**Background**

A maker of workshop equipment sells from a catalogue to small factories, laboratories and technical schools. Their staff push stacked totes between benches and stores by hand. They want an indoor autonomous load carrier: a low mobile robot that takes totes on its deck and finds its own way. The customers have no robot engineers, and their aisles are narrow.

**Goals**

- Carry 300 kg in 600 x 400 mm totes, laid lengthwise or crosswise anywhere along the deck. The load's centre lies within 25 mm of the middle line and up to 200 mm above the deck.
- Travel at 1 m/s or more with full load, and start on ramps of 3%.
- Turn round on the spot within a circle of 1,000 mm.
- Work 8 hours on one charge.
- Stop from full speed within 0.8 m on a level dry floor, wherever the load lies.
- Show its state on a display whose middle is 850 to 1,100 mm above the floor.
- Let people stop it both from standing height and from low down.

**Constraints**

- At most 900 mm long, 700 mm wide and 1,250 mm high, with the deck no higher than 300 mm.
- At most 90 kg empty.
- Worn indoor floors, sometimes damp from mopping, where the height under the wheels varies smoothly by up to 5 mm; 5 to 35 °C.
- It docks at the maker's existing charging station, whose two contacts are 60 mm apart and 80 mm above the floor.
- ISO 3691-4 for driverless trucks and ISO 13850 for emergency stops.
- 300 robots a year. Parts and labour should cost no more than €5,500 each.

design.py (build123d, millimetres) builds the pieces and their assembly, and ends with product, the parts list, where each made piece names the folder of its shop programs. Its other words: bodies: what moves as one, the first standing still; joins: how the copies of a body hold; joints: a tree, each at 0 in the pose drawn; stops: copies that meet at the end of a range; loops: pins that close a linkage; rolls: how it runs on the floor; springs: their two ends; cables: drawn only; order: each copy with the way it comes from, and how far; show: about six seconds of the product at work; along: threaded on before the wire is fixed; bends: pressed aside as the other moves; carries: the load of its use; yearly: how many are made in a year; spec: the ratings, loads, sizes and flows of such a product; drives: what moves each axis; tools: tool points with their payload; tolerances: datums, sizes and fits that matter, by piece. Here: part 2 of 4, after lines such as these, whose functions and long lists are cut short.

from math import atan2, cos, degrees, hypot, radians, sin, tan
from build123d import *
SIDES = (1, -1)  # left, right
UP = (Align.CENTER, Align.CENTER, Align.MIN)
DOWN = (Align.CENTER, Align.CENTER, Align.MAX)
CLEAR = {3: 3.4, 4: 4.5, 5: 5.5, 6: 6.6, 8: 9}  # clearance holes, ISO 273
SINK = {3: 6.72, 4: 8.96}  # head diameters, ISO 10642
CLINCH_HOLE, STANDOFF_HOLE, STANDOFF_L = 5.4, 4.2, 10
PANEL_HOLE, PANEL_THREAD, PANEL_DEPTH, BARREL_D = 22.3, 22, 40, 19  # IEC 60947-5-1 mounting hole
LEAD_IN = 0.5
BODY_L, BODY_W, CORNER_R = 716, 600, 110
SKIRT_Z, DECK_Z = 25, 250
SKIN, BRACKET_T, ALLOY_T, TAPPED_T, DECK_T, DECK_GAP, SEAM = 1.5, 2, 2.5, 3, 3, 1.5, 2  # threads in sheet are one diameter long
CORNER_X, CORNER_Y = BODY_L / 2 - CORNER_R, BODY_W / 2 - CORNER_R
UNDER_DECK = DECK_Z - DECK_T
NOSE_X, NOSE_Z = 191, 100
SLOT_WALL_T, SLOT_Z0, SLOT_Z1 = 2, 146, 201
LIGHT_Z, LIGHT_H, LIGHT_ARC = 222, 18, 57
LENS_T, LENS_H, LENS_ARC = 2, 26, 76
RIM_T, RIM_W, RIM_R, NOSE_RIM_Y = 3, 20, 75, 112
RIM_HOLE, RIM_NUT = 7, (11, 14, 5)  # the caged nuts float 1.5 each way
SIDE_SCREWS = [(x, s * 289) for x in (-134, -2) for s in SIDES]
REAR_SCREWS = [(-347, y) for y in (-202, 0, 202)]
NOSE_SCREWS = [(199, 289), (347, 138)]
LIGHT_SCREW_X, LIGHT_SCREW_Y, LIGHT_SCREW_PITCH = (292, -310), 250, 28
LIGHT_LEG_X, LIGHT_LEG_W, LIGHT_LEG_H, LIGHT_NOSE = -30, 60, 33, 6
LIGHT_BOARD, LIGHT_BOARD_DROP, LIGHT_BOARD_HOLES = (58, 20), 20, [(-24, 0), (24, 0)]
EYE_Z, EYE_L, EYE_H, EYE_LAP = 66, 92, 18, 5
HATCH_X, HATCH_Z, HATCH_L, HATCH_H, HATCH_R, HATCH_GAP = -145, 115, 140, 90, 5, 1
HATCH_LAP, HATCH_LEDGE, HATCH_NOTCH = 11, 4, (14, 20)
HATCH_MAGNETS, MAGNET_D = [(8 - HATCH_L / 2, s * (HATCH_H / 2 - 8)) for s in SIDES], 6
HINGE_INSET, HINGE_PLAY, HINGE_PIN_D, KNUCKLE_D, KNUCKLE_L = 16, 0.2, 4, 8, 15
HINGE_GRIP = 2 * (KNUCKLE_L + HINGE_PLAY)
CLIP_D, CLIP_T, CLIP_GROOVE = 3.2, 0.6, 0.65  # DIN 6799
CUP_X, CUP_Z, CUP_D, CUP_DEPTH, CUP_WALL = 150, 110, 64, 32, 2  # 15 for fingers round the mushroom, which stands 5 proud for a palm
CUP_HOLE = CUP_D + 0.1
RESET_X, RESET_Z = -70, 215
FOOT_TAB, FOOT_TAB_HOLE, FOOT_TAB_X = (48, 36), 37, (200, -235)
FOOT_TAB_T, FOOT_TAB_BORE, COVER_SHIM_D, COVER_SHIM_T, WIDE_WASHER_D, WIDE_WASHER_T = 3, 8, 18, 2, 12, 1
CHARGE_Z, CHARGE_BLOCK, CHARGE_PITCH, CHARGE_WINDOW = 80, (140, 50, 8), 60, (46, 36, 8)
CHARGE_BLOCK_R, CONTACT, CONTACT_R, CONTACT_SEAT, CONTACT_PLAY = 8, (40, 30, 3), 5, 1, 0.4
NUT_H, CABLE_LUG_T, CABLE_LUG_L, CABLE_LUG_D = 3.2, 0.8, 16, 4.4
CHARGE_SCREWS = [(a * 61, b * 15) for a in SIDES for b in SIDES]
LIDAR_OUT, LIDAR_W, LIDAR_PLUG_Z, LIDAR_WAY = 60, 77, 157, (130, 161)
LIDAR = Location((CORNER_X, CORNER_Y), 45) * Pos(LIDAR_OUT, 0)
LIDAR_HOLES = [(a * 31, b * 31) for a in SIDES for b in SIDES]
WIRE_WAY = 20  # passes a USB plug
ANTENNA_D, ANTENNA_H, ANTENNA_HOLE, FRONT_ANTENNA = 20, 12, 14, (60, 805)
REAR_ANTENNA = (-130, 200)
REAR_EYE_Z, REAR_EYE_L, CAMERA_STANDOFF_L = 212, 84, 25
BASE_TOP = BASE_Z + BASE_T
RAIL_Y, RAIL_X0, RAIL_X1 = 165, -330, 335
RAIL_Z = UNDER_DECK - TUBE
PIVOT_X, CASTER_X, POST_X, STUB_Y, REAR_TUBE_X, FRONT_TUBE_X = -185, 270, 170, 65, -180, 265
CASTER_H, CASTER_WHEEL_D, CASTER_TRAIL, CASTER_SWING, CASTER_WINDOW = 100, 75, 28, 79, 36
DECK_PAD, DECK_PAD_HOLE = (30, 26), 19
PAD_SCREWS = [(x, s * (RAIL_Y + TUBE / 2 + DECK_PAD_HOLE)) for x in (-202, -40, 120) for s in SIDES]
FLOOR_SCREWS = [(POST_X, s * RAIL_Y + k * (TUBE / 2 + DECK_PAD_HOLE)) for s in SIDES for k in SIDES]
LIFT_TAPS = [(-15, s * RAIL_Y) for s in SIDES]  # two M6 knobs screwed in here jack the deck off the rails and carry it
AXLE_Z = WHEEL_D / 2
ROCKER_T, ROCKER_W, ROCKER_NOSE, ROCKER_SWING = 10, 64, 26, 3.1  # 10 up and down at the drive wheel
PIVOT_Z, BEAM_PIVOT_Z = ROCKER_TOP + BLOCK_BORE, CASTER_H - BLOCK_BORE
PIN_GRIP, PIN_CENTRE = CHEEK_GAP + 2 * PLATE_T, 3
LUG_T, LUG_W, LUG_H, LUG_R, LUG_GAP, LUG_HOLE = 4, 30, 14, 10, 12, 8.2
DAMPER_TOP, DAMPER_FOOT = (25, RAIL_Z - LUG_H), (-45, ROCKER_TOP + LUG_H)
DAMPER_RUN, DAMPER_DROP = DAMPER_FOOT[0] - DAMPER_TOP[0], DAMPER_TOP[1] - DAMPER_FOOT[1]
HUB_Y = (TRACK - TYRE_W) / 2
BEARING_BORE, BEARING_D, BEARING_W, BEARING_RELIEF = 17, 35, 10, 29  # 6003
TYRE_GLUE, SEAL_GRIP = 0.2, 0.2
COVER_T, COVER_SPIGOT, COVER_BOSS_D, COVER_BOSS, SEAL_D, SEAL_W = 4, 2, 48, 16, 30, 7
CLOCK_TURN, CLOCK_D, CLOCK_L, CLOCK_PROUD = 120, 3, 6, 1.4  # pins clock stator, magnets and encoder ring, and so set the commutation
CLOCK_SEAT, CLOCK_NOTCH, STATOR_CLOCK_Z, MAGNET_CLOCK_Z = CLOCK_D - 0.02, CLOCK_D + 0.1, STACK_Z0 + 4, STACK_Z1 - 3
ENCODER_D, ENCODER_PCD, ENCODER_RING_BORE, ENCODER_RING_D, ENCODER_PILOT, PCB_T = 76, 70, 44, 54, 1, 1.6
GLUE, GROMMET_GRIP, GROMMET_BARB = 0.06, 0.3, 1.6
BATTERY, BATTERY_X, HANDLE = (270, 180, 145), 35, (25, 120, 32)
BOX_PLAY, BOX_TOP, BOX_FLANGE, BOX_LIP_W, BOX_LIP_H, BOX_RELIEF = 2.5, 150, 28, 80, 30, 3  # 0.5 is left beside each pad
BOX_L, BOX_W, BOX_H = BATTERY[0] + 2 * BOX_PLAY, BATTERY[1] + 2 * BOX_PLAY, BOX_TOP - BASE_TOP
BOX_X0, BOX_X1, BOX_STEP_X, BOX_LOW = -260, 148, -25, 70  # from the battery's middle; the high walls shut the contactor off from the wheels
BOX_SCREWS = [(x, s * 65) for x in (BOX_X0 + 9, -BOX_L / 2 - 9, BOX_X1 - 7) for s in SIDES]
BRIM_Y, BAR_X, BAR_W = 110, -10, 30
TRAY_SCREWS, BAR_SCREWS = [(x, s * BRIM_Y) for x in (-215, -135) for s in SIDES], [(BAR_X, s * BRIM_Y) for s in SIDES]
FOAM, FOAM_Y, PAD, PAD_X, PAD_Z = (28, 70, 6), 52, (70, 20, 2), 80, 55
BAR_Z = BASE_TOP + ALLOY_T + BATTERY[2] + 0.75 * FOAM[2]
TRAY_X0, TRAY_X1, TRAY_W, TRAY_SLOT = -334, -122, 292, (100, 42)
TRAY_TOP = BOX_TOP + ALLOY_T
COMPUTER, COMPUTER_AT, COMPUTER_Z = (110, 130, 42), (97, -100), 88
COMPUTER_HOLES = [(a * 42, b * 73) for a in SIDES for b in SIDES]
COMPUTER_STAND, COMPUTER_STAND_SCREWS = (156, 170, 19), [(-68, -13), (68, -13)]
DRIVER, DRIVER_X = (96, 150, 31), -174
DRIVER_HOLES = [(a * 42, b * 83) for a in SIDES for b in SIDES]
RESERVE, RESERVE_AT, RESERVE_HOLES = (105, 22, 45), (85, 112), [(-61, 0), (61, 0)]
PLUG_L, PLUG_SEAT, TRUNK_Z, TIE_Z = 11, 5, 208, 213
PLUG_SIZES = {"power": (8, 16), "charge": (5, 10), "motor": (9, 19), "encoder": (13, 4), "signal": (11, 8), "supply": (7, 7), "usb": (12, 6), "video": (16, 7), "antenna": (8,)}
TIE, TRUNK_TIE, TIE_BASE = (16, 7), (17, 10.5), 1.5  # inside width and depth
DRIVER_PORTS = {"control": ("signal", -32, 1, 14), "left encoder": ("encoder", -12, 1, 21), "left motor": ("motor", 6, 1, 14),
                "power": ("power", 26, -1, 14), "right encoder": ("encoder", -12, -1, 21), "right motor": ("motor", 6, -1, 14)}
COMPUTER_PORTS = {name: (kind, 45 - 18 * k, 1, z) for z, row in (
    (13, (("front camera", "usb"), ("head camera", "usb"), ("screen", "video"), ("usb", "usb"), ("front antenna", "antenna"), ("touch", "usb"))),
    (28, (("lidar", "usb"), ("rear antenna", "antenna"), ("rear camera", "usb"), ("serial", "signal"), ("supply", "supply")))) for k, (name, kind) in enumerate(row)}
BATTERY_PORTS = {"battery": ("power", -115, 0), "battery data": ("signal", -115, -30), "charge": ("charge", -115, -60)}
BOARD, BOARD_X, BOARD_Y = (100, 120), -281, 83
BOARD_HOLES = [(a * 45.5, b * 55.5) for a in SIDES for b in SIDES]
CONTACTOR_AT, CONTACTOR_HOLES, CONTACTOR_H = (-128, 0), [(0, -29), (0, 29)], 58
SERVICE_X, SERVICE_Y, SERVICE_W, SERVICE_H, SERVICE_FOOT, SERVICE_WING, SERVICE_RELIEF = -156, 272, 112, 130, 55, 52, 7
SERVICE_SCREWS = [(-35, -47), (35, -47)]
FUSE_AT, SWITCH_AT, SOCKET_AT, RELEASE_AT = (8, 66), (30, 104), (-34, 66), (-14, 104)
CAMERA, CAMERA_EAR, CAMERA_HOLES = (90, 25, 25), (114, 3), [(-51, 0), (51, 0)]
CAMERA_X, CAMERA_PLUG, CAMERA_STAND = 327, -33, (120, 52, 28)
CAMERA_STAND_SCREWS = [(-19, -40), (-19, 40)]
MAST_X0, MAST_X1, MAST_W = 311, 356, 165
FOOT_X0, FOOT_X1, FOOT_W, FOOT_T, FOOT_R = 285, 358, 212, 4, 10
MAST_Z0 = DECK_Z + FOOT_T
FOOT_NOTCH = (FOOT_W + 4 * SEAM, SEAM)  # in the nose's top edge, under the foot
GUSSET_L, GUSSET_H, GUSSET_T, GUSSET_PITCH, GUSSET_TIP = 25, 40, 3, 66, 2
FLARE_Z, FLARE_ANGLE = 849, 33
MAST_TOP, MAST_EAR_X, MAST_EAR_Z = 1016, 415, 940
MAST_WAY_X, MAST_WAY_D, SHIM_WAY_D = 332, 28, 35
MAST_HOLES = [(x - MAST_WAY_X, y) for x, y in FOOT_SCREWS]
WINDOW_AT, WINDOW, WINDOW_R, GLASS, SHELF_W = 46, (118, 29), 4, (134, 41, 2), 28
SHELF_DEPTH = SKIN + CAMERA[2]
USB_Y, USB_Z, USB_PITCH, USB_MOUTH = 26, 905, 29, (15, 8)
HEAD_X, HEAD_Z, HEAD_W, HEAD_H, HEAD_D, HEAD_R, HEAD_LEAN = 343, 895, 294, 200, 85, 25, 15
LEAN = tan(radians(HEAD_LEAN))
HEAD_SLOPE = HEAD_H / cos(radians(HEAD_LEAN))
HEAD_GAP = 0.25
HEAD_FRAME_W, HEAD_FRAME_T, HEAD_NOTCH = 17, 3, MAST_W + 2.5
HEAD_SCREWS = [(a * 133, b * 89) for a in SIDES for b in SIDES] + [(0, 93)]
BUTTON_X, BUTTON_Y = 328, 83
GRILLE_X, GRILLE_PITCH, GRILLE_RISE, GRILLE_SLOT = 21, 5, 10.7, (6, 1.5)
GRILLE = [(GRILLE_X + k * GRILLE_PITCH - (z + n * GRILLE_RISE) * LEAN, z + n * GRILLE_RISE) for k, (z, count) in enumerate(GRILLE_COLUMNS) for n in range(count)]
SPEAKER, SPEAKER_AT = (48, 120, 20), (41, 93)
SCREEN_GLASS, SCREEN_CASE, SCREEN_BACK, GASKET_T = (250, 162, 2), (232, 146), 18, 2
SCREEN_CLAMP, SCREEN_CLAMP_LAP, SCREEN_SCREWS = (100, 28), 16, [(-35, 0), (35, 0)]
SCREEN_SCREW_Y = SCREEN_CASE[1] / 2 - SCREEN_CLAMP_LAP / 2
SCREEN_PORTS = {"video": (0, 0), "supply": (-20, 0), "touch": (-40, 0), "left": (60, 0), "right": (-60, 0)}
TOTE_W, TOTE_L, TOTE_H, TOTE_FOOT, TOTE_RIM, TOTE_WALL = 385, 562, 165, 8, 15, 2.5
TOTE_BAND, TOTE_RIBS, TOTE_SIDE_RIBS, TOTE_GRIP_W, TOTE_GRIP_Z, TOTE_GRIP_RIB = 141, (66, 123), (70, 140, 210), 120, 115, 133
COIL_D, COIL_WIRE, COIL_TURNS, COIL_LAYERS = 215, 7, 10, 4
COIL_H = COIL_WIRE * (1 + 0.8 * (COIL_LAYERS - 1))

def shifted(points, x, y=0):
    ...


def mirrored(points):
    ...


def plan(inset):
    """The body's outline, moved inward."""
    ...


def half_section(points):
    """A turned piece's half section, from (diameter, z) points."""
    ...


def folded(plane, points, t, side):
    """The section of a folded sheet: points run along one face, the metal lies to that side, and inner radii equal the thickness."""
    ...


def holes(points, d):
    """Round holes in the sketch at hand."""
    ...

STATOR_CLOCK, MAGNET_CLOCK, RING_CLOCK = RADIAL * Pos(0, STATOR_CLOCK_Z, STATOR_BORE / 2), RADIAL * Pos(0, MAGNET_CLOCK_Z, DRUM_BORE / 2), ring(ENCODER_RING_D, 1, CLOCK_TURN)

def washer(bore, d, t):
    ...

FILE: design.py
def make_encoder_ring():
    with BuildPart() as magnet:
        add(washer(ENCODER_RING_BORE, ENCODER_RING_D, 1.5))
        with Locations(*RING_CLOCK):
            Hole(CLOCK_NOTCH / 2)
    return magnet.part


def make_inner_ring():
    return washer(BEARING_BORE, 22.8, BEARING_W)


def make_outer_ring():
    return washer(23.2, BEARING_D, BEARING_W)


def make_shaft_seal():
    with BuildPart() as seal:
        revolve(half_section([(SEAL_D + SEAL_GRIP, 0), (SEAL_D + SEAL_GRIP, SEAL_W), (SEAL_D - 3, SEAL_W), (SEAL_D - 3, 1.5), (20, 1.5), (19.5, 5.5), (BEARING_BORE, 5), (BEARING_BORE, 4), (18, 0)]), Axis.Z)
    return seal.part


# ---------------------------------------------------------------- shell, nose and deck

def light_slots(ends):
    """The slots of the corner lights, at the front (1) or rear (-1) corners."""
    with BuildPart(mode=Mode.PRIVATE) as slot:
        with BuildSketch(Plane.XZ.rotated((0, 0, -LIGHT_ARC / 2))):
            with Locations((CORNER_R, 0)):
                Rectangle(10, LIGHT_H)
        revolve(axis=Axis.Z, revolution_arc=LIGHT_ARC)
        with PolarLocations(CORNER_R, 2, -LIGHT_ARC / 2, 2 * LIGHT_ARC):
            Cylinder(LIGHT_H / 2, 12, rotation=(0, 90, 0))
    return [Location((ends * CORNER_X, s * CORNER_Y, LIGHT_Z), (0, 0, degrees(atan2(s, ends)))) * slot.part for s in SIDES]


def make_shell():
    with BuildPart() as shell:
        with BuildSketch(Plane.XY.offset(SKIRT_Z)):
            add(plan(0))
            add(plan(SKIN), mode=Mode.SUBTRACT)
        extrude(amount=DECK_Z - SKIRT_Z)
        with Locations((NOSE_X, 0, NOSE_Z)):
            Box(BODY_L, 2 * BODY_W, DECK_Z, align=(Align.MIN, Align.CENTER, Align.MIN), mode=Mode.SUBTRACT)
        add(light_slots(-1), mode=Mode.SUBTRACT)
        with BuildSketch(Plane.YZ.offset(BODY_L / 2)):
            with Locations((0, EYE_Z)):
                SlotOverall(EYE_L, EYE_H)
        extrude(amount=-SKIN, mode=Mode.SUBTRACT)
        with BuildSketch(Plane.XZ.offset(-BODY_W / 2)):
            with Locations((HATCH_X, HATCH_Z)):
                RectangleRounded(HATCH_L, HATCH_H, HATCH_R)
            with Locations((CUP_X, CUP_Z)):
                Circle(CUP_HOLE / 2)
            with Locations((RESET_X, RESET_Z)):
                Circle(PANEL_HOLE / 2)
        extrude(amount=SKIN, mode=Mode.SUBTRACT)
        with BuildSketch(Plane.XZ.offset(BODY_W / 2)):  # the right stop button's cup
            with Locations((CUP_X, CUP_Z)):
                Circle(CUP_HOLE / 2)
        extrude(amount=-SKIN, mode=Mode.SUBTRACT)
        with BuildSketch(Plane.YZ.offset(-BODY_L / 2)):  # charging contacts, antenna and rear camera
            with Locations(*[(s * CHARGE_PITCH / 2, CHARGE_Z) for s in SIDES]):
                RectangleRounded(*CHARGE_WINDOW)
            with Locations(*shifted(CHARGE_SCREWS, 0, CHARGE_Z)):
                Circle(CLEAR[4] / 2)
            with Locations(REAR_ANTENNA):
                Circle(ANTENNA_HOLE / 2)
            with Locations((0, REAR_EYE_Z)):
                SlotOverall(REAR_EYE_L, EYE_H)
                with Locations(*CAMERA_HOLES):
                    Circle(STANDOFF_HOLE / 2)
        extrude(amount=SKIN, mode=Mode.SUBTRACT)
    return shell.part


def rim():
    with BuildSketch(mode=Mode.PRIVATE) as band:
        add(plan(SKIN))
        RectangleRounded(BODY_L - 2 * (SKIN + RIM_W), BODY_W - 2 * (SKIN + RIM_W), RIM_R, mode=Mode.SUBTRACT)
    return band.sketch


def make_shell_rim():
    with BuildPart() as piece:
        with BuildSketch():
            add(rim())
            split(bisect_by=Plane.YZ.offset(NOSE_X), keep=Keep.BOTTOM)
            holes(SIDE_SCREWS + REAR_SCREWS, RIM_HOLE)
        extrude(amount=RIM_T)
    return piece.part


def make_rim_nut():  # cage and nut are drawn as one
    with BuildPart() as nut:
        Box(*RIM_NUT, align=DOWN)
        Hole(4 / 2)
    return nut.part


def make_shell_foot():
    with BuildPart() as foot:
        with BuildSketch() as outline:
            Rectangle(*FOOT_TAB, align=(Align.MIN, Align.CENTER))
            fillet(outline.vertices().group_by(Axis.X)[-1], 6)
            holes([(FOOT_TAB_HOLE, 0)], FOOT_TAB_BORE)
        extrude(amount=FOOT_TAB_T)
    return foot.part


def make_cover_shim():
    return washer(CLEAR[4], COVER_SHIM_D, COVER_SHIM_T)


def make_hatch_frame():  # open at the hinge, where the hatch's short end swings in
    with BuildPart() as frame:
        with BuildSketch():
            RectangleRounded(HATCH_L + 2 * HATCH_LAP, HATCH_H + 2 * HATCH_LAP, HATCH_R)
            RectangleRounded(HATCH_L - 2 * HATCH_LEDGE, HATCH_H - 2 * HATCH_LEDGE, HATCH_R, mode=Mode.SUBTRACT)
            with Locations(*HATCH_MAGNETS):
                Circle(MAGNET_D + 1)
            holes(HATCH_MAGNETS, MAGNET_D + 0.2)
            split(bisect_by=Plane.YZ.offset(HATCH_L / 2 - 2 * HINGE_INSET), keep=Keep.BOTTOM)
        extrude(amount=TAPPED_T)
    return frame.part


def make_hatch():
    with BuildPart() as hatch:
        with BuildSketch():
            RectangleRounded(HATCH_L - 2 * HATCH_GAP, HATCH_H - 2 * HATCH_GAP, HATCH_R - HATCH_GAP)
            with Locations((-HATCH_L / 2, 0)):  # finger notch
                SlotOverall(2 * HATCH_NOTCH[0], HATCH_NOTCH[1], mode=Mode.SUBTRACT)
        extrude(amount=SKIN)
    return hatch.part


def make_hinge_knuckle():
    return washer(HINGE_PIN_D + HINGE_PLAY, KNUCKLE_D, KNUCKLE_L)


def make_hinge_pin():
    groove, tip = -HINGE_GRIP - CLIP_GROOVE, -HINGE_GRIP - 3
    with BuildPart() as pin:
        revolve(half_section([(0, 1), (6, 1), (6, 0), (HINGE_PIN_D, 0), (HINGE_PIN_D, -HINGE_GRIP), (CLIP_D, -HINGE_GRIP), (CLIP_D, groove), (HINGE_PIN_D, groove),
                              (HINGE_PIN_D, tip + LEAD_IN), (HINGE_PIN_D - 2 * LEAD_IN, tip), (0, tip)]), Axis.Z)
    return pin.part


def make_hatch_magnet():
    with BuildPart() as magnet:
        Cylinder(MAGNET_D / 2, TAPPED_T, align=UP)
    return magnet.part


CUP_OUTSIDE = [(CUP_D, -CUP_DEPTH - CUP_WALL), (CUP_D, 0)]
CUP_INSIDE = [(CUP_D - 2 * CUP_WALL, 0), (CUP_D - 2 * CUP_WALL, -CUP_DEPTH), (PANEL_HOLE, -CUP_DEPTH), (PANEL_HOLE, -CUP_DEPTH - CUP_WALL)]


def make_stop_cup():
    with BuildPart() as cup:
        revolve(half_section(CUP_OUTSIDE + CUP_INSIDE), Axis.Z)
    return cup.part


def make_light_lens():
    with BuildPart() as lens:
        with BuildSketch(Plane.XZ.rotated((0, 0, -LENS_ARC / 2))):
            with Locations((CORNER_R - SKIN, 0)):
                Rectangle(LENS_T, LENS_H, align=(Align.MAX, Align.CENTER))
        revolve(axis=Axis.Z, revolution_arc=LENS_ARC)
    return lens.part


def make_front_window():
    with BuildPart() as glass:
        with BuildSketch():
            SlotOverall(EYE_L + 2 * EYE_LAP, EYE_H + 2 * EYE_LAP)
        extrude(amount=LENS_T)
    return glass.part


def make_charge_block():
    with BuildPart() as block:
        with BuildSketch():
            RectangleRounded(*CHARGE_BLOCK[:2], CHARGE_BLOCK_R)
        extrude(amount=CHARGE_BLOCK[2])
        with Locations(Plane.XY.offset(CHARGE_BLOCK[2])):
            with Locations(*CHARGE_SCREWS):
                Hole(CLEAR[4] / 2)
            with GridLocations(CHARGE_PITCH, 0, 2, 1):
                Hole(CLEAR[4] / 2)
        with BuildSketch(Plane.XY.offset(CHARGE_BLOCK[2])):
            with GridLocations(CHARGE_PITCH, 0, 2, 1):
                RectangleRounded(CONTACT[0] + CONTACT_PLAY, CONTACT[1] + CONTACT_PLAY, CONTACT_R)
        extrude(amount=-CONTACT_SEAT, mode=Mode.SUBTRACT)
    return block.part


def make_charge_contact():
    with BuildPart() as contact:
        with BuildSketch():
            RectangleRounded(*CONTACT[:2], CONTACT_R)
        extrude(amount=CONTACT[2])
        with Locations((0, 0, CONTACT[2])):
            CounterSinkHole(CLEAR[4] / 2, SINK[4] / 2, counter_sink_angle=90)
    return contact.part


def make_cable_lug():  # DIN 46234
    with BuildPart() as lug:
        with BuildSketch():
            Circle(8 / 2)
            Rectangle(CABLE_LUG_D - 1, CABLE_LUG_L - 1, align=(Align.CENTER, Align.MIN))
            holes([(0, 0)], 4.3)
        extrude(amount=-CABLE_LUG_T)
        with Locations((0, CABLE_LUG_L, -CABLE_LUG_D / 2)):
            Cylinder(CABLE_LUG_D / 2, CABLE_LUG_L / 2, align=UP, rotation=(90, 0, 0))
    return lug.part


def nose_band(z0, z1):
    with BuildPart(mode=Mode.PRIVATE) as band:
        with BuildSketch(Plane.XY.offset(z0)):
            add(plan(0))
            add(plan(SKIN), mode=Mode.SUBTRACT)
            split(bisect_by=Plane.YZ.offset(NOSE_X + SEAM))
        extrude(amount=z1 - z0)
    return band.part


def make_lower_nose_band():
    return nose_band(NOSE_Z + SEAM, SLOT_Z0)


def make_upper_nose_band():
    with BuildPart() as band:
        add(nose_band(SLOT_Z1, DECK_Z))
        with Locations((BODY_L / 2, 0, DECK_Z)):
            Box(4 * SKIN, *FOOT_NOTCH, align=DOWN, mode=Mode.SUBTRACT)
        add(light_slots(1), mode=Mode.SUBTRACT)
    return band.part


def make_nose_rim():
    with BuildPart() as piece:
        with BuildSketch():
            add(rim())
            with Locations((NOSE_X + SEAM, NOSE_RIM_Y)):
                Rectangle(BODY_L, BODY_W, align=Align.MIN, mode=Mode.INTERSECT)
            holes(NOSE_SCREWS, RIM_HOLE)
            with Locations(NOSE_SCREWS[0]):  # open to the end, where only a thin web would be left
                Rectangle(RIM_HOLE, RIM_HOLE, align=(Align.MAX, Align.CENTER), mode=Mode.SUBTRACT)
        extrude(amount=RIM_T)
    return piece.part


def make_slot_floor():
    with BuildPart() as floor:
        with BuildSketch():
            add(plan(SKIN))
            split(bisect_by=Plane.YZ.offset(NOSE_X + SEAM))
            with Locations(*shifted(FLOOR_SCREWS, -10)):  # ears
                RectangleRounded(50, DECK_PAD[1], 6, align=(Align.MIN, Align.CENTER))
            holes(FLOOR_SCREWS, FOOT_TAB_BORE)
            with Locations(LIDAR):
                holes(LIDAR_HOLES, CLEAR[3])
        extrude(amount=SKIN)
    return floor.part


def make_slot_wall():
    with BuildPart() as wall:
        with BuildSketch():
            Rectangle(BODY_W, SLOT_Z1 - SLOT_Z0, align=(Align.CENTER, Align.MIN))
            holes(shifted([LIDAR_WAY], 0, -SLOT_Z0), WIRE_WAY)
        extrude(amount=SLOT_WALL_T)
    return wall.part


def make_slot_roof():
    with BuildPart() as roof:
        with BuildSketch():
            add(plan(SKIN))
            split(bisect_by=Plane.YZ.offset(NOSE_X + SEAM))
        extrude(amount=SKIN)
    return roof.part


LIGHT_SCREWS = [(x, s * y) for x in LIGHT_SCREW_X for s in SIDES for y in (LIGHT_SCREW_Y, LIGHT_SCREW_Y - LIGHT_SCREW_PITCH)]
RIM_SCREWS = SIDE_SCREWS + REAR_SCREWS + mirrored(NOSE_SCREWS)
DECK_SCREWS = RIM_SCREWS + PAD_SCREWS


def make_deck():
    with BuildPart() as deck:
        with BuildSketch():
            add(plan(SKIN + DECK_GAP))
            with Locations((FOOT_X0 - DECK_GAP, 0)):  # it lifts off past the mast's foot
                RectangleRounded(FOOT_W, FOOT_W + 2 * DECK_GAP, FOOT_R + DECK_GAP, align=(Align.MIN, Align.CENTER), mode=Mode.SUBTRACT)
            holes(LIFT_TAPS, 6)
        extrude(amount=DECK_T)
        with Locations(Plane.XY.offset(DECK_T)):
            with Locations(*DECK_SCREWS):
                CounterSinkHole(CLEAR[4] / 2, SINK[4] / 2, DECK_T, 90)
            with Locations(*LIGHT_SCREWS):
                CounterSinkHole(CLEAR[3] / 2, SINK[3] / 2, DECK_T, 90)
    return deck.part


LIGHT_TAPS = [(0, 0), *mirrored([(-LIGHT_SCREW_PITCH * cos(radians(45)), LIGHT_SCREW_PITCH * sin(radians(45)))])]
LIGHT_TIP_W, LIGHT_SHOULDER = 16, -16


def make_light_bracket():
    with BuildPart() as bracket:
        extrude(folded(Plane.XZ, [(LIGHT_NOSE, 0), (LIGHT_LEG_X, 0), (LIGHT_LEG_X, -LIGHT_LEG_H)], TAPPED_T, 1), LIGHT_LEG_W / 2, both=True)
        with BuildSketch():
            Polygon((LIGHT_LEG_X, -LIGHT_LEG_W / 2), (LIGHT_SHOULDER, -LIGHT_LEG_W / 2), (LIGHT_NOSE, -LIGHT_TIP_W / 2),
                    (LIGHT_NOSE, LIGHT_TIP_W / 2), (LIGHT_SHOULDER, LIGHT_LEG_W / 2), (LIGHT_LEG_X, LIGHT_LEG_W / 2), align=None)
            holes(LIGHT_TAPS, 3)
        extrude(amount=-LIGHT_LEG_H, mode=Mode.INTERSECT)
        with Locations(Plane.YZ.offset(LIGHT_LEG_X + TAPPED_T)), Locations(*shifted(LIGHT_BOARD_HOLES, 0, -LIGHT_BOARD_DROP)):
            Hole(3 / 2, TAPPED_T)
    return bracket.part


def bare_board(size, mounts):
    with BuildPart(mode=Mode.PRIVATE) as board:
        with BuildSketch():
            Rectangle(*size)
            holes(mounts, 3.2)
        extrude(amount=PCB_T)
    return board.part


def make_light_board():
    return bare_board(LIGHT_BOARD, LIGHT_BOARD_HOLES)


def make_lidar():
    with BuildPart() as lidar:
        with BuildSketch():
            RectangleRounded(LIDAR_W, LIDAR_W, 8)
        extrude(amount=18)
        revolve(half_section([(0, 18), (74, 18), (70, 37), (64, 40), (0, 40)]), Axis.Z)
        with Locations(*LIDAR_HOLES):
            Cylinder(3 / 2, 7, align=UP, mode=Mode.SUBTRACT)
        with Locations((-LIDAR_W / 2, 0, LIDAR_PLUG_Z - SLOT_Z0)):
            Cylinder(5, 16, rotation=(0, 90, 0))
    return lidar.part


def grommet(hole, bore, wall):
    """A flange above the wall and a barb under it."""
    neck, barb = hole + GROMMET_GRIP, hole + GROMMET_BARB
    with BuildPart(mode=Mode.PRIVATE) as piece:
        revolve(half_section([(bore, 2), (hole + 4, 2), (hole + 4, 0), (neck, 0), (neck, -wall), (barb, -wall), (hole - 1, -wall - 2), (bore, -wall - 2)]), Axis.Z)
    return piece.part


def make_lidar_grommet():
    return grommet(WIRE_WAY, WIRE_WAY - 4, SLOT_WALL_T)


def make_antenna():
    with BuildPart() as antenna:
        Cylinder(ANTENNA_D / 2, ANTENNA_H, align=UP)
        fillet(antenna.edges().group_by(Axis.Z)[-1], 7)
        revolve(half_section([(0, 0), (ANTENNA_HOLE - 0.2, 0), (ANTENNA_HOLE - 0.2, -SKIN), (ANTENNA_HOLE + 0.8, -SKIN), (ANTENNA_HOLE - 2, -ANTENNA_H / 2), (0, -ANTENNA_H / 2)]), Axis.Z)
    return antenna.part


def make_camera():
    with BuildPart() as camera:
        with BuildSketch():
            SlotOverall(CAMERA_EAR[0], 14)
            holes(CAMERA_HOLES, CLEAR[3])
        extrude(amount=CAMERA_EAR[1])
        with BuildSketch():
            SlotOverall(*CAMERA[:2])
        extrude(amount=CAMERA[2])
        with Locations(*[(x, 0, CAMERA[2]) for x in (-30, -10, 20, 32)]):
            Hole(4, 1)
    return camera.part


def make_camera_stand():
    width, height, foot = CAMERA_STAND
    with BuildPart() as stand:
        extrude(folded(Plane.XZ, [(-foot, 0), (0, 0), (0, height)], TAPPED_T, 1), width / 2, both=True)
        with Locations(*CAMERA_STAND_SCREWS):
            Hole(3 / 2)
        with Locations(Plane.YZ), Locations((0, EYE_Z - BASE_TOP)):
            with Locations((-CAMERA_PLUG, 0)):
                Hole(WIRE_WAY / 2)
            with Locations(*CAMERA_HOLES):
                Hole(3 / 2)
    return stand.part


# ---------------------------------------------------------------- battery bay and electronics

def make_battery_box():
    wall, brim, lip, shelf = BOX_W / 2 + ALLOY_T, BOX_W / 2 + BOX_FLANGE, BOX_L / 2 + ALLOY_T, BOX_H - ALLOY_T
    with BuildPart() as box:
        extrude(folded(Plane.YZ.offset(BOX_X0), [(-brim, shelf), (-wall, shelf), (-wall, 0), (wall, 0), (wall, shelf), (brim, shelf)], ALLOY_T, 1), BOX_X1 - BOX_X0, (1, 0, 0))
        with Locations((BOX_STEP_X, 0, BOX_LOW)):
            Box(BOX_L, 2 * brim, BOX_H, align=(Align.MIN, Align.CENTER, Align.MIN), mode=Mode.SUBTRACT)
        with Locations(*[(s * (BOX_L - 2 * ALLOY_T), 0) for s in SIDES]):
            Box(BOX_L, BOX_LIP_W + 2 * BOX_RELIEF, 4 * ALLOY_T, mode=Mode.SUBTRACT)
        extrude(folded(Plane.XZ, [(-lip, BOX_LIP_H), (-lip, 0), (lip, 0), (lip, BOX_LIP_H)], ALLOY_T, 1), BOX_LIP_W / 2, both=True)
        with Locations(*BOX_SCREWS):
            Hole(CLEAR[4] / 2)
        with Locations(*shifted(TRAY_SCREWS + BAR_SCREWS, -BATTERY_X)):
            Hole(CLINCH_HOLE / 2)
    return box.part


def make_battery_clamp():
    leg, toe, rise = BOX_W / 2, BOX_W / 2 + BOX_FLANGE, BAR_Z - BOX_TOP
    with BuildPart() as clamp:
        extrude(folded(Plane.YZ, [(-toe, -rise), (-leg, -rise), (-leg, 0), (leg, 0), (leg, -rise), (toe, -rise)], ALLOY_T, 1), BAR_W / 2, both=True)
        with Locations(*shifted(BAR_SCREWS, -BAR_X)):
            Hole(CLEAR[5] / 2)
    return clamp.part

UNIT_SCREWS = shifted(DRIVER_HOLES, DRIVER_X)
STANDOFFS = [p for s in SIDES for p in shifted(BOARD_HOLES, BOARD_X, s * BOARD_Y)]


def make_tray():
    with BuildPart() as tray:
        with BuildSketch():
            with Locations((TRAY_X0, 0)):
                RectangleRounded(TRAY_X1 - TRAY_X0, TRAY_W, 4, align=(Align.MIN, Align.CENTER))
                RectangleRounded(2 * TRAY_SLOT[0], TRAY_SLOT[1], 6, mode=Mode.SUBTRACT)  # a way for the leads and the shell's rear foot
            holes(TRAY_SCREWS, CLEAR[4])
            holes(UNIT_SCREWS, CLINCH_HOLE)
            holes(STANDOFFS, STANDOFF_HOLE)
        extrude(amount=ALLOY_T)
    return tray.part


def make_computer_stand():
    width, height, foot = COMPUTER_STAND
    with BuildPart() as stand:
        extrude(folded(Plane.YZ, [(-foot, 0), (0, 0), (0, height)], ALLOY_T, 1), width / 2, both=True)
        with Locations(*COMPUTER_STAND_SCREWS):
            Hole(CLEAR[4] / 2)
        with Locations(Plane.XZ), Locations(*shifted(COMPUTER_HOLES, 0, COMPUTER_Z)):
            Hole(CLINCH_HOLE / 2)
    return stand.part


def make_battery_foam():
    with BuildPart() as foam:
        Box(*FOAM, align=DOWN)
    return foam.part


def make_battery_pad():
    with BuildPart() as pad:
        Box(*PAD, align=UP)
    return pad.part


def plug_section(kind, grip=0):
    """A plug's outline, round or with a key rib; its socket is narrower by the grip."""
    width, *depth = PLUG_SIZES[kind]
    with BuildSketch(mode=Mode.PRIVATE) as section:
        if depth:
            Rectangle(width - grip, depth[0])
            with Locations((0, depth[0] / 2)):
                Rectangle(3, 3)
        else:
            Circle((width - grip) / 2)
    return section.sketch


def make_plug(kind):
    with BuildPart() as plug:
        extrude(plug_section(kind), PLUG_L, (0, 0, 1))
    return plug.part


def side_sockets(size, ports):
    """The kind and the floor of each socket in a unit's two sides."""
    return {name: (kind, Location(Plane((x, s * (size[1] / 2 - PLUG_SEAT), z), x_dir=(-s, 0, 0), z_dir=(0, s, 0)))) for name, (kind, x, s, z) in ports.items()}


DRIVER_SOCKETS, COMPUTER_SOCKETS = side_sockets(DRIVER, DRIVER_PORTS), side_sockets(COMPUTER, COMPUTER_PORTS)
BATTERY_SOCKETS = {name: (kind, Pos(x, y, BATTERY[2] - PLUG_SEAT)) for name, (kind, x, y) in BATTERY_PORTS.items()}


def cut_sockets(sockets):
    """Sockets in the part at hand."""
    for kind, floor in sockets.values():
        extrude(floor * plug_section(kind, 0.06), PLUG_SEAT, floor.z_axis.direction, mode=Mode.SUBTRACT)


def make_battery():
    with BuildPart() as battery:
        Box(*BATTERY, align=UP)
        fillet(battery.edges(), 3)
        with BuildSketch(Plane.YZ):  # carrying handle
            with Locations((0, BATTERY[2])):
                RectangleRounded(HANDLE[1], 2 * HANDLE[2], 16)
                RectangleRounded(HANDLE[1] - 8, 2 * HANDLE[2] - 8, 12, mode=Mode.SUBTRACT)
        extrude(amount=HANDLE[0] / 2, both=True)
        cut_sockets(BATTERY_SOCKETS)
    return battery.part


def make_reserve_pack():
    with BuildPart() as pack:
        Box(*RESERVE, align=UP)
        with BuildSketch():
            RectangleRounded(RESERVE[0] + 32, RESERVE[1], 4)
            holes(RESERVE_HOLES, CLEAR[4])
        extrude(amount=BRACKET_T)
    return pack.part


def finned_unit(size, mounts, sockets):
    with BuildPart(mode=Mode.PRIVATE) as unit:
        Box(*size, align=UP)
        with BuildSketch():
            RectangleRounded(size[0], size[1] + 30, 4)
            holes(mounts, CLEAR[4])
        extrude(amount=BRACKET_T)
        with Locations((0, 0, size[2])), GridLocations(8, 0, int(size[0] / 8) - 1, 1):
            Box(4, size[1], 5, align=DOWN, mode=Mode.SUBTRACT)
        cut_sockets(sockets)
    return unit.part


def make_servo_driver():
    return finned_unit(DRIVER, DRIVER_HOLES, DRIVER_SOCKETS)


def make_computer():
    return finned_unit(COMPUTER, COMPUTER_HOLES, COMPUTER_SOCKETS)


def cable_tie(width, depth):
    with BuildPart(mode=Mode.PRIVATE) as tie:
        Box(width + 2, width + 2, TIE_BASE, align=UP)
        with BuildSketch(Plane.XZ):
            with Locations((0, TIE_BASE + depth / 2)):
                RectangleRounded(width + 2, depth + 2, 2)
                RectangleRounded(width, depth, 1, mode=Mode.SUBTRACT)
        extrude(amount=2.4, both=True)
    return tie.part


def make_cable_tie():
    return cable_tie(*TIE)


def make_trunk_tie():
    return cable_tie(*TRUNK_TIE)


def make_power_board():
    return bare_board(BOARD, BOARD_HOLES)


def make_control_board():
    return bare_board(BOARD, BOARD_HOLES)


def make_contactor():
    with BuildPart() as contactor:
        with BuildSketch():
            SlotOverall(72, 18, rotation=90)
            holes(CONTACTOR_HOLES, CLEAR[4])
        extrude(amount=BRACKET_T)
        Cylinder(21, CONTACTOR_H - 8, align=UP)
        with Locations((0, 12), (0, -12), (-14, 0)):
            Cylinder(4, CONTACTOR_H, align=UP)
    return contactor.part


def make_service_panel():  # its wings keep the wheels' spray off the terminals
    half = SERVICE_W / 2
    with BuildPart() as panel:
        extrude(folded(Plane.YZ, [(-SERVICE_FOOT, 0), (0, 0), (0, SERVICE_H)], ALLOY_T, 1), half - SERVICE_RELIEF, both=True)
        extrude(folded(Plane.XY.offset(SERVICE_RELIEF), [(half, -SERVICE_WING), (half, 0), (-half, 0), (-half, -SERVICE_WING)], ALLOY_T, 1), SERVICE_H - SERVICE_RELIEF, (0, 0, 1))
        with Locations(*SERVICE_SCREWS):
            Hole(CLEAR[4] / 2)
        with Locations(Plane.XZ), Locations(FUSE_AT, SWITCH_AT, SOCKET_AT, RELEASE_AT):
            Hole(PANEL_HOLE / 2)
    return panel.part


def panel_part(front):
    """A part for a 22 mm panel hole: its threaded barrel, and its front as (diameter, z) points."""
    with BuildPart(mode=Mode.PRIVATE) as piece:
        revolve(half_section([(0, -PANEL_DEPTH), (BARREL_D, -PANEL_DEPTH), (BARREL_D, -16), (PANEL_THREAD, -16), (PANEL_THREAD, 0), *front, (0, front[-1][1])]), Axis.Z)
    return piece.part


STOP_COLLAR, STOP_FLUTES = 16, 18


def make_stop_switch():
    with BuildPart() as switch:
        add(panel_part([(28, 0), (28, STOP_COLLAR - 4), (18, STOP_COLLAR - 4), (18, STOP_COLLAR)]))
        with Locations((0, 0, 1)), PolarLocations(28 / 2, STOP_FLUTES):
            Box(1, 1.2, STOP_COLLAR, align=UP, mode=Mode.SUBTRACT)
    return switch.part


def mushroom(d):
    with BuildPart(mode=Mode.PRIVATE) as cap:
        Cylinder(d / 2, 21, align=UP)
        fillet(cap.edges().group_by(Axis.Z)[-1], 2.5)
    return cap.part


def make_stop_mushroom():
    return mushroom(35)


def make_side_mushroom():
    return mushroom(30)


def make_stop_ring():  # it lies round the switch's collar
    return washer(28.5, 60, 1)


def make_buzzer():
    return panel_part([(33, 0), (32, 17), (29, 19), (25, 19), (25, 18.4), (21, 18.4), (21, 19), (9, 19), (9, 18)])


def make_reset_button():
    return panel_part([(26, 0), (25, 2), (19, 2), (19, 4)])


def rotary_switch(d):
    with BuildPart(mode=Mode.PRIVATE) as switch:
        add(panel_part([(d, 0), (d, 5)]))
        with BuildSketch():
            SlotOverall(d - 2, 8, rotation=90)
        extrude(amount=16)
    return switch.part


def make_main_switch():
    return rotary_switch(32)


def make_release_switch():
    return rotary_switch(28)


def make_fuse_holder():
    return panel_part([(27, 0), (27, 3), (20, 3), (19, 13)])


def make_charge_socket():
    return panel_part([(27, 0), (27, 3), (20, 3), (20, 10), (16, 10), (16, 1)])


def hexagon(flats, bore, height):
    with BuildPart(mode=Mode.PRIVATE) as nut:
        with BuildSketch():
            RegularPolygon(flats / 2, 6, major_radius=False)
            holes([(0, 0)], bore)
        extrude(amount=height)
    return nut.part


def make_panel_nut():
    return hexagon(26, PANEL_THREAD, 4)


# ---------------------------------------------------------------- mast and head

FLARE_L = (HEAD_Z - FLARE_Z) / sin(radians(FLARE_ANGLE))
FLARE_WAY = Vector(cos(radians(FLARE_ANGLE)), sin(radians(FLARE_ANGLE)))
MAST_D, KNEE = MAST_X1 - MAST_X0, FLARE_Z - MAST_Z0
MAST_SIDE = [(0, 0), (MAST_D, 0), (MAST_D, KNEE), (MAST_D + FLARE_L * FLARE_WAY.X, HEAD_Z - MAST_Z0), (MAST_EAR_X - MAST_X0, HEAD_Z - MAST_Z0),
             (MAST_D, MAST_EAR_Z - MAST_Z0), (MAST_D, MAST_TOP - MAST_Z0), (0, MAST_TOP - MAST_Z0)]
FLARE_STRIP = FLARE_L - 3
FLARE = Plane((WINDOW_AT * FLARE_WAY.X, 0, KNEE + WINDOW_AT * FLARE_WAY.Y), x_dir=(0, 1, 0), z_dir=(FLARE_WAY.Y, 0, -FLARE_WAY.X))
USB_SCREWS = [(s * USB_PITCH / 2, 0) for s in SIDES]


def make_mast_channel():
    with BuildPart() as mast:
        extrude(folded(Plane.XY, [(3 * MAST_D, MAST_W / 2), (0, MAST_W / 2), (0, -MAST_W / 2), (3 * MAST_D, -MAST_W / 2)], SKIN, 1), MAST_TOP - MAST_Z0, (0, 0, 1))
        with BuildSketch(Plane.XZ):
            Polygon(*MAST_SIDE, align=None)
        extrude(amount=MAST_W, both=True, mode=Mode.INTERSECT)
        with BuildSketch(Plane.YZ):
            with Locations((USB_Y, USB_Z - MAST_Z0)):
                Rectangle(*USB_MOUTH)
                with Locations(*USB_SCREWS):
                    Circle(CLEAR[3] / 2)
        extrude(amount=SKIN, mode=Mode.SUBTRACT)
    return mast.part


def make_mast_front():
    with BuildPart() as front:
        extrude(folded(Plane.XZ, [(0, 0), (0, KNEE), Vector(0, KNEE) + FLARE_WAY * FLARE_STRIP], SKIN, 1), MAST_W / 2 - SKIN, both=True)
        with BuildSketch(FLARE):
            RectangleRounded(*WINDOW, WINDOW_R)
        extrude(amount=-SKIN, mode=Mode.SUBTRACT)
        with Locations(Plane.YZ), Locations(*shifted([FRONT_ANTENNA], 0, -MAST_Z0)):
            Hole(ANTENNA_HOLE / 2)
    return front.part


def make_mast_foot():
    with BuildPart() as foot:
        with BuildSketch():
            with Locations((FOOT_X0 - MAST_WAY_X, 0)):
                RectangleRounded(FOOT_X1 - FOOT_X0, FOOT_W, FOOT_R, align=(Align.MIN, Align.CENTER))
            holes(MAST_HOLES, CLEAR[5])
            holes([(0, 0)], MAST_WAY_D)
        extrude(amount=FOOT_T)
    return foot.part


def make_gusset():
    with BuildPart() as gusset:
        with BuildSketch():
            Polygon((0, 0), (0, GUSSET_H), (-GUSSET_TIP, GUSSET_H), (-GUSSET_L, GUSSET_TIP), (-GUSSET_L, 0), align=None)
        extrude(amount=GUSSET_T)
    return gusset.part


def make_grommet():
    return grommet(MAST_WAY_D, MAST_WAY_D - 4, FOOT_T)


def make_camera_shelf():
    with BuildPart() as shelf:
        with BuildSketch():
            Rectangle(MAST_W - 2 * SKIN, SHELF_W)
            holes(CAMERA_HOLES, 3)
            holes([(CAMERA_PLUG, 0)], WIRE_WAY)
        extrude(amount=TAPPED_T)
    return shelf.part


def make_mast_window():
    with BuildPart() as glass:
        with BuildSketch():
            RectangleRounded(*GLASS[:2], 5)
        extrude(amount=GLASS[2])
    return glass.part


def make_rear_window():  # the same pane
    return make_mast_window()


def make_usb_socket():
    with BuildPart() as socket:
        with BuildSketch():
            SlotOverall(USB_PITCH + 9, 11)
            holes(USB_SCREWS, 3)
        extrude(amount=8)
        Box(18, 11, 22, align=UP)
        Box(12.5, 5.1, 9, align=UP, mode=Mode.SUBTRACT)  # USB type A
    return socket.part


def head_plane(x):
    """The leaning plane that lies x ahead of the head's rear edge, with its origin at half the head's height."""
    return Plane((x - HEAD_H / 2 * LEAN, 0, HEAD_H / 2), x_dir=(0, 1, 0), z_dir=(1, 0, LEAN))


def make_head_band():
    with BuildPart() as band:
        with BuildSketch(Plane.YZ):
            RectangleRounded(HEAD_W, HEAD_H, HEAD_R, align=(Align.CENTER, Align.MIN))
            offset(amount=-SKIN, mode=Mode.SUBTRACT)
            Rectangle(HEAD_NOTCH, HEAD_R, mode=Mode.SUBTRACT)
        extrude(amount=HEAD_H, both=True)
        split(bisect_by=head_plane(0))
        split(bisect_by=head_plane(HEAD_D), keep=Keep.BOTTOM)
        with Locations(*[(BUTTON_X - HEAD_X, s * BUTTON_Y, HEAD_H) for s in SIDES]):
            Hole(PANEL_HOLE / 2, 2 * SKIN)
        with BuildSketch(Plane.XZ):
            with Locations(*GRILLE):
                SlotOverall(*GRILLE_SLOT, rotation=90 + HEAD_LEAN)
        extrude(amount=HEAD_W, both=True, mode=Mode.SUBTRACT)
    return band.part


def make_head_face():
    with BuildPart() as face:
        with BuildSketch():
            RectangleRounded(HEAD_W - 2 * SKIN, HEAD_SLOPE - 2 * SKIN - 1, HEAD_R)
            RectangleRounded(SCREEN_CASE[0] + 1, SCREEN_CASE[1] + 1, 3, mode=Mode.SUBTRACT)
        extrude(amount=SKIN)
    return face.part


def make_head_frame():
    width, height = HEAD_W - 2 * SKIN, HEAD_SLOPE - 2 * SKIN - 2
    with BuildPart() as frame:
        with BuildSketch():
            RectangleRounded(width, height, HEAD_R)
            RectangleRounded(width - 2 * HEAD_FRAME_W, height - 2 * HEAD_FRAME_W, HEAD_R - 10, mode=Mode.SUBTRACT)
            Rectangle(HEAD_NOTCH + 1, HEAD_SLOPE, align=(Align.CENTER, Align.MAX), mode=Mode.SUBTRACT)
            with Locations((0, (MAST_TOP - HEAD_Z) - HEAD_H / 2)):
                Rectangle(HEAD_NOTCH + 1, 20, mode=Mode.SUBTRACT)
            holes(HEAD_SCREWS, 3)
        extrude(amount=HEAD_FRAME_T)
    return frame.part


def make_head_back():
    notch_top = (HEAD_X - HEAD_GAP / cos(radians(HEAD_LEAN)) - MAST_X0) / sin(radians(HEAD_LEAN)) - HEAD_SLOPE / 2
    with BuildPart() as back:
        with BuildSketch():
            RectangleRounded(HEAD_W - 1, HEAD_SLOPE - 1, HEAD_R)
            with Locations((0, notch_top)):
                Rectangle(MAST_W + 1, HEAD_SLOPE, align=(Align.CENTER, Align.MAX), mode=Mode.SUBTRACT)
            holes(HEAD_SCREWS, CLEAR[3])
        extrude(amount=BRACKET_T)
    return back.part


def make_screen():
    with BuildPart() as screen:
        with BuildSketch(Plane.XY.offset(GASKET_T)):
            RectangleRounded(*SCREEN_GLASS[:2], 5)
        extrude(amount=SCREEN_GLASS[2])
        with BuildSketch(Plane.XY.offset(GASKET_T)):
            RectangleRounded(*SCREEN_CASE, 3)
        extrude(amount=-GASKET_T - SKIN - SCREEN_BACK)
        with Locations(Plane.XY.offset(-SKIN - SCREEN_BACK)):
            with Locations(*[p for s in SIDES for p in shifted(SCREEN_SCREWS, 0, s * SCREEN_SCREW_Y)]):
                Cylinder(3 / 2, 7, align=UP, mode=Mode.SUBTRACT)
            with Locations(*SCREEN_PORTS.values()):
                Box(12, 8, 3, align=DOWN)
    return screen.part


def make_screen_gasket():
    with BuildPart() as gasket:
        with BuildSketch():
            RectangleRounded(SCREEN_GLASS[0] - 1, SCREEN_GLASS[1] - 1, 5)
            RectangleRounded(SCREEN_CASE[0] + 2, SCREEN_CASE[1] + 2, 3, mode=Mode.SUBTRACT)
        extrude(amount=1.5 * GASKET_T)  # squeezed by a third
    return gasket.part


def make_screen_clamp():
    heel = SCREEN_CLAMP[1] - SCREEN_CLAMP_LAP / 2
    with BuildPart() as clamp:
        extrude(folded(Plane.YZ, [(-SCREEN_CLAMP_LAP / 2, -SKIN), (heel, -SKIN), (heel, SCREEN_BACK)], SKIN, 1), SCREEN_CLAMP[0] / 2, both=True)
        with Locations(*SCREEN_SCREWS):
            Hole(CLEAR[3] / 2)
    return clamp.part


def make_speaker():
    with BuildPart() as speaker:
        with BuildSketch():
            RectangleRounded(*SPEAKER[:2], 6)
        extrude(amount=SPEAKER[2])
        with BuildSketch():
            SlotOverall(SPEAKER[1] - 8, SPEAKER[0] - 6, rotation=90)
        extrude(amount=3, mode=Mode.SUBTRACT)
    return speaker.part


# ---------------------------------------------------------------- cargo

def make_tote():
    inner = (TOTE_W - 2 * TOTE_RIM, TOTE_L - 2 * TOTE_RIM)
    outer = (inner[0] + 2 * TOTE_WALL, inner[1] + 2 * TOTE_WALL)
    with BuildPart() as tote:
        with BuildSketch(Plane.XY.offset(TOTE_FOOT)):
            RectangleRounded(*outer, 5)
            for x in TOTE_RIBS:
                with GridLocations(2 * x, 0, 2, 1):
                    Rectangle(3, TOTE_L - 4)
            for y in TOTE_SIDE_RIBS:
                with GridLocations(0, 2 * y, 1, 2):
                    Rectangle(TOTE_W - 4, 3)
            for a, b in [(a, b) for a in SIDES for b in SIDES]:
                with Locations((a * outer[0] / 2, b * outer[1] / 2)):
                    Rectangle(16, 3, rotation=45 * a * b)
        extrude(amount=TOTE_H - TOTE_FOOT)
        for z, t, inset in ((TOTE_FOOT, 3, 1), (TOTE_BAND, 3, 1), (TOTE_H - 4, 4, 0)):
            with BuildSketch(Plane.XY.offset(z)):
                RectangleRounded(TOTE_W - 2 * inset, TOTE_L - 2 * inset, 14)
                if z == TOTE_FOOT:
                    with GridLocations(0, TOTE_L, 1, 2):
                        Rectangle(2 * TOTE_RIBS[0] - 3, TOTE_L - outer[1], mode=Mode.SUBTRACT)
                        Rectangle(190, 12, mode=Mode.SUBTRACT)
            extrude(amount=t)
        with Locations((0, 0, TOTE_GRIP_Z)), GridLocations(0, TOTE_L - 2, 1, 2):  # grips
            Box(TOTE_GRIP_W, 2, TOTE_BAND + 3 - TOTE_GRIP_Z, align=UP)
        with Locations((0, 0, TOTE_GRIP_Z), (0, 0, TOTE_GRIP_RIB)), GridLocations(0, TOTE_L, 1, 2):  # their beads
            Box(TOTE_GRIP_W, 2, 2, align=UP)
        with Locations((0, 0, TOTE_BAND)), GridLocations(0, TOTE_L - 14, 1, 2):
            Box(34, 7, 3, align=UP, mode=Mode.SUBTRACT)
        Box(inner[0] - 2, inner[1] - 2, TOTE_FOOT, align=UP)
        with Locations((0, 0, TOTE_FOOT + TOTE_WALL)):
            Box(*inner, TOTE_H, align=UP, mode=Mode.SUBTRACT)
    return tote.part


def make_wire_coil():
    step = 0.8 * COIL_WIRE
    with BuildPart() as coil:
        with BuildSketch(Plane.XZ):
            with Locations(((COIL_D - COIL_WIRE - (COIL_TURNS - 1) * step) / 2, COIL_H / 2)):
                Rectangle((COIL_TURNS - 1) * step, (COIL_LAYERS - 1) * step)
                with GridLocations(step, step, COIL_TURNS, COIL_LAYERS):
                    Circle(COIL_WIRE / 2)
        revolve(axis=Axis.Z)
    return coil.part


# ---------------------------------------------------------------- standard parts

def screw(head, d, length, socket):
    """A screw from its head's (diameter, z) points, with a hexagon socket."""
    top = head[-1][1]
    with BuildPart(mode=Mode.PRIVATE) as piece:
        revolve(half_section([(0, -length), (0.8 * d, -length), (d, 0.12 * d - length), *head, (0, top)]), Axis.Z)
        with BuildSketch(Plane.XY.offset(top)):
            RegularPolygon(socket / 2, 6, major_radius=False)
        extrude(amount=-0.35 * d, mode=Mode.SUBTRACT)
    return piece.part


def make_cap_screw(d, length):  # ISO 4762
    head, socket = {4: (7, 3), 5: (8.5, 4), 6: (10, 5), 8: (13, 6)}[d]
    return screw([(d, 0), (head, 0), (head, 0.9 * d), (0.9 * head, d)], d, length, socket)


def make_button_screw(d, length):  # ISO 7380
    head, height = 1.9 * d, 0.55 * d
    return screw([(d, 0), (head, 0), (head, 0.15 * height), (0.9 * head, 0.4 * height), (0.45 * head, height)], d, length, 0.62 * d)


def make_washer_screw(d, length):  # ISO 10644, with a captive wide washer; its origin is under the washer
    with BuildPart() as piece:
        with Locations((0, 0, WIDE_WASHER_T)):
            add(make_button_screw(d, length))
        Cylinder(WIDE_WASHER_D / 2, WIDE_WASHER_T, align=UP)
    return piece.part


def make_sunk_screw(d, length):  # ISO 10642
    return screw([(d, (d - SINK[d]) / 2), (SINK[d], 0)], d, length, 0.62 * d)


SHOULDER_L, SHOULDER_THREAD = LUG_GAP + 2 * LUG_T, 11


def make_shoulder_screw():  # ISO 7379
    return screw([(6, -SHOULDER_L), (7.98, -SHOULDER_L), (7.98, 0), (13, 0), (13, 5), (12, 5.5)], 6, SHOULDER_L + SHOULDER_THREAD, 4)


def make_lock_nut(d):  # ISO 10511
    flats, body, height = {4: (7, NUT_H, 5), 6: (10, 5.2, 7)}[d]
    with BuildPart() as nut:
        add(hexagon(flats, d, body))
        add(washer(d, 0.9 * flats, height))
    return nut.part


def make_terminal_nut():  # ISO 4032 M4
    return hexagon(7, 4, NUT_H)


def make_clinch_nut():
    with BuildPart() as nut:
        revolve(half_section([(4, -0.9), (CLINCH_HOLE, -0.9), (CLINCH_HOLE, 0), (7.9, 0), (7.9, 2), (4, 2)]), Axis.Z)
    return nut.part


def make_standoff(length):  # its clinching head is left out
    return washer(3, STANDOFF_HOLE, length)


def make_dowel(d, length):  # ISO 2338
    with BuildPart() as dowel:
        Cylinder(d / 2, length, align=UP)
        chamfer(dowel.edges().filter_by(GeomType.CIRCLE), d / 10)
    return dowel.part


def make_e_clip():  # DIN 6799
    with BuildPart() as clip:
        add(washer(CLIP_D, 7, CLIP_T))
        Box(4, 2.7, CLIP_T, align=(Align.MIN, Align.CENTER, Align.MIN), mode=Mode.SUBTRACT)
    return clip.part


# ---------------------------------------------------------------- places

FLIP = Rot(180, 0, 0)
UPRIGHT = Rot(90, 0, 0)  # a flat piece stood up along x, its thickness toward -y
OUTWARD = {s: Rot(-90 * s, 0, 0) for s in SIDES}
HUBS = [Pos(0, s * HUB_Y, AXLE_Z) * OUTWARD[s] for s in SIDES]
CLOCK_PINS = [STATOR_CLOCK * Pos(0, 0, CLOCK_PROUD - CLOCK_L), MAGNET_CLOCK * Pos(0, 0, -CLOCK_PROUD), Pos(*RING_CLOCK[0], COVER_SPIGOT + CLOCK_PROUD - CLOCK_L)]
ROCKERS = [Pos(0, s * RAIL_Y, CASTER_H) for s in SIDES]
BEAM = Pos(CASTER_X, 0, CASTER_H)
BLOCKS = [*(place * Pos(PIVOT_X, 0, ROCKER_T) * Rot(0, 180, 0) for place in ROCKERS), BEAM * Rot(0, 0, 90)]
PINS = [*(Location(Plane((PIVOT_X, s * (RAIL_Y + PIN_GRIP / 2), PIVOT_Z), x_dir=(1, 0, 0), z_dir=(0, -s, 0))) for s in SIDES),
        Location(Plane((CASTER_X + PIN_GRIP / 2, 0, BEAM_PIVOT_Z), x_dir=(0, 0, -1), z_dir=(-1, 0, 0)))]
CASTERS = [Pos(a * CASTER_X, s * RAIL_Y, 0) for a in SIDES for s in SIDES]
DAMPERS = [Pos(DAMPER_TOP[0], s * RAIL_Y, DAMPER_TOP[1]) * Rot(0, degrees(atan2(DAMPER_RUN, -DAMPER_DROP)), 0) for s in SIDES]
EYES = [(x, s, z) for x, z in (DAMPER_FOOT, DAMPER_TOP) for s in SIDES]
CORNERS = [Location((a * CORNER_X, s * CORNER_Y, LIGHT_Z), (0, 0, degrees(atan2(s, a)))) for a in SIDES for s in SIDES]
LIGHTS = [Location((x, s * LIGHT_SCREW_Y, UNDER_DECK), (0, 0, degrees(atan2(s, a)))) for a, x in zip(SIDES, LIGHT_SCREW_X) for s in SIDES]
ALONG_X = Location(Plane.YZ)
LIGHT_BOARDS = [light * Pos(LIGHT_LEG_X + TAPPED_T, 0, -LIGHT_BOARD_DROP) * ALONG_X for light in LIGHTS]
FEET_Z, EARS_Z = BASE_TOP + COVER_SHIM_T, SLOT_Z0 - SKIN
FEET = [*(Location((x, s * (BODY_W / 2 - SKIN), FEET_Z), (0, 0, -90 * s)) for x in FOOT_TAB_X for s in SIDES), Pos(SKIN - BODY_L / 2, 0, FEET_Z)]
COVER_SEATS = [*(place * Pos(FOOT_TAB_HOLE, 0) for place in FEET), *(Pos(x, y, EARS_Z) for x, y in FLOOR_SCREWS)]
WELD_PADS = [*(Location((x, y, UNDER_DECK), (0, 0, 90 * s)) for (x, y), s in zip(PAD_SCREWS, 3 * SIDES)),
             *(Location((x, y, EARS_Z - COVER_SHIM_T), (0, 0, 90 * s)) for (x, y), s in zip(FLOOR_SCREWS, 2 * SIDES))]
HATCH = Pos(HATCH_X, BODY_W / 2 - SKIN, HATCH_Z) * OUTWARD[1]
HINGE = Pos(HATCH_X + HATCH_L / 2 - HINGE_INSET, BODY_W / 2 - SKIN - KNUCKLE_D / 2, HATCH_Z)
KNUCKLES = [HINGE * turn * Pos(0, 0, HATCH_H / 2 - inset) for inset in (0, KNUCKLE_L + HINGE_PLAY) for turn in (Rot(), FLIP)]  # two on the shell, two on the hatch
HINGE_PINS = [HINGE * Pos(0, 0, z + KNUCKLE_L) for z in (HATCH_H / 2, HINGE_PLAY - HATCH_H / 2)]
ANTENNAS = [Pos(MAST_X1, *FRONT_ANTENNA) * ALONG_X, Pos(-BODY_L / 2, *REAR_ANTENNA) * ALONG_X * FLIP]  # the steel is their ground plane; one looks ahead, one behind
CUPS = [Pos(CUP_X, s * BODY_W / 2, CUP_Z) * OUTWARD[s] for s in SIDES]
RESET = Pos(RESET_X, BODY_W / 2, RESET_Z) * OUTWARD[1]
DOCK = Location(Plane((SKIN + CHARGE_BLOCK[2] - BODY_L / 2, 0, CHARGE_Z), x_dir=(0, -1, 0), z_dir=(-1, 0, 0)))
CONTACTS = [DOCK * Pos(s * CHARGE_PITCH / 2, 0, 0) for s in SIDES]
CONTACT_Z = CHARGE_BLOCK[2] - CONTACT_SEAT
SERVICE = [Pos(SERVICE_X + x, SERVICE_Y, BASE_TOP + z) * OUTWARD[1] for x, z in (FUSE_AT, SWITCH_AT, SOCKET_AT, RELEASE_AT)]
PADS = [*(Pos(BATTERY_X + a * PAD_X, s * BOX_W / 2, BASE_TOP + PAD_Z) * OUTWARD[-s] for s in SIDES for a in SIDES),
        *(Pos(BATTERY_X + a * BOX_L / 2, 0, BASE_TOP + BOX_LIP_H - PAD[1] / 2 - 1) * Location(Plane.YZ) * Rot(0, 90 + 90 * a, 0) for a in SIDES)]
UNITS = [Pos(DRIVER_X, 0, TRAY_TOP), Pos(*COMPUTER_AT, BASE_TOP + COMPUTER_Z) * UPRIGHT * Pos(0, 0, ALLOY_T), Pos(BATTERY_X, 0, BASE_TOP + ALLOY_T)]
UNIT_MOUNTS = [unit * Pos(x, y) for unit, mounts in zip(UNITS, (DRIVER_HOLES, COMPUTER_HOLES)) for x, y in mounts]
PLUGS = {name: (kind, unit * floor) for unit, sockets in zip(UNITS, (DRIVER_SOCKETS, COMPUTER_SOCKETS, BATTERY_SOCKETS)) for name, (kind, floor) in sockets.items()}
PLUG_PLACES = {kind: {name: place for name, (its, place) in PLUGS.items() if its == kind} for kind in PLUG_SIZES}
WINDOW_PLACE = Pos(MAST_X1, 0, MAST_Z0) * Location(FLARE)
REAR_EYE = Pos(-BODY_L / 2, 0, REAR_EYE_Z) * ALONG_X * FLIP
CAMERAS = [Pos(CAMERA_X, 0, EYE_Z) * ALONG_X, WINDOW_PLACE * Pos(0, 0, -SHELF_DEPTH), REAR_EYE * Pos(0, 0, -CAMERA_STANDOFF_L - CAMERA_EAR[1])]
USB = Pos(MAST_X0, USB_Y, USB_Z) * ALONG_X
HEAD = Pos(HEAD_X, 0, HEAD_Z)
HEAD_BACK = HEAD * Location(head_plane(0)) * Pos(0, 0, -HEAD_GAP)
SCREEN = HEAD * Location(head_plane(HEAD_D)) * Pos(0, SKIN * LEAN / 2, 0)
CLAMPS = [SCREEN * Rot(0, 0, turn) * Pos(0, SCREEN_SCREW_Y, -SKIN - SCREEN_BACK) for turn in (0, 180)]
SPEAKERS = [HEAD * Location(Plane((SPEAKER_AT[0] - SPEAKER_AT[1] * LEAN, s * (HEAD_W / 2 - SKIN), SPEAKER_AT[1]), x_dir=(1, 0, LEAN), z_dir=(0, -s, 0))) for s in SIDES]
STOPS = [Pos(BUTTON_X, BUTTON_Y, HEAD_Z + HEAD_H), *(cup * Pos(0, 0, -CUP_DEPTH) for cup in CUPS)]
BUZZER = Pos(BUTTON_X, -BUTTON_Y, HEAD_Z + HEAD_H)
PANEL_PARTS = [(STOPS[0], SKIN), (BUZZER, SKIN), (STOPS[1], CUP_WALL), (RESET, SKIN), *((place, ALLOY_T) for place in SERVICE), (STOPS[2], CUP_WALL)]
UNDERSIDE = Location(Plane((0, 0, RAIL_Z), x_dir=(0, 1, 0), z_dir=(0, 0, -1)))
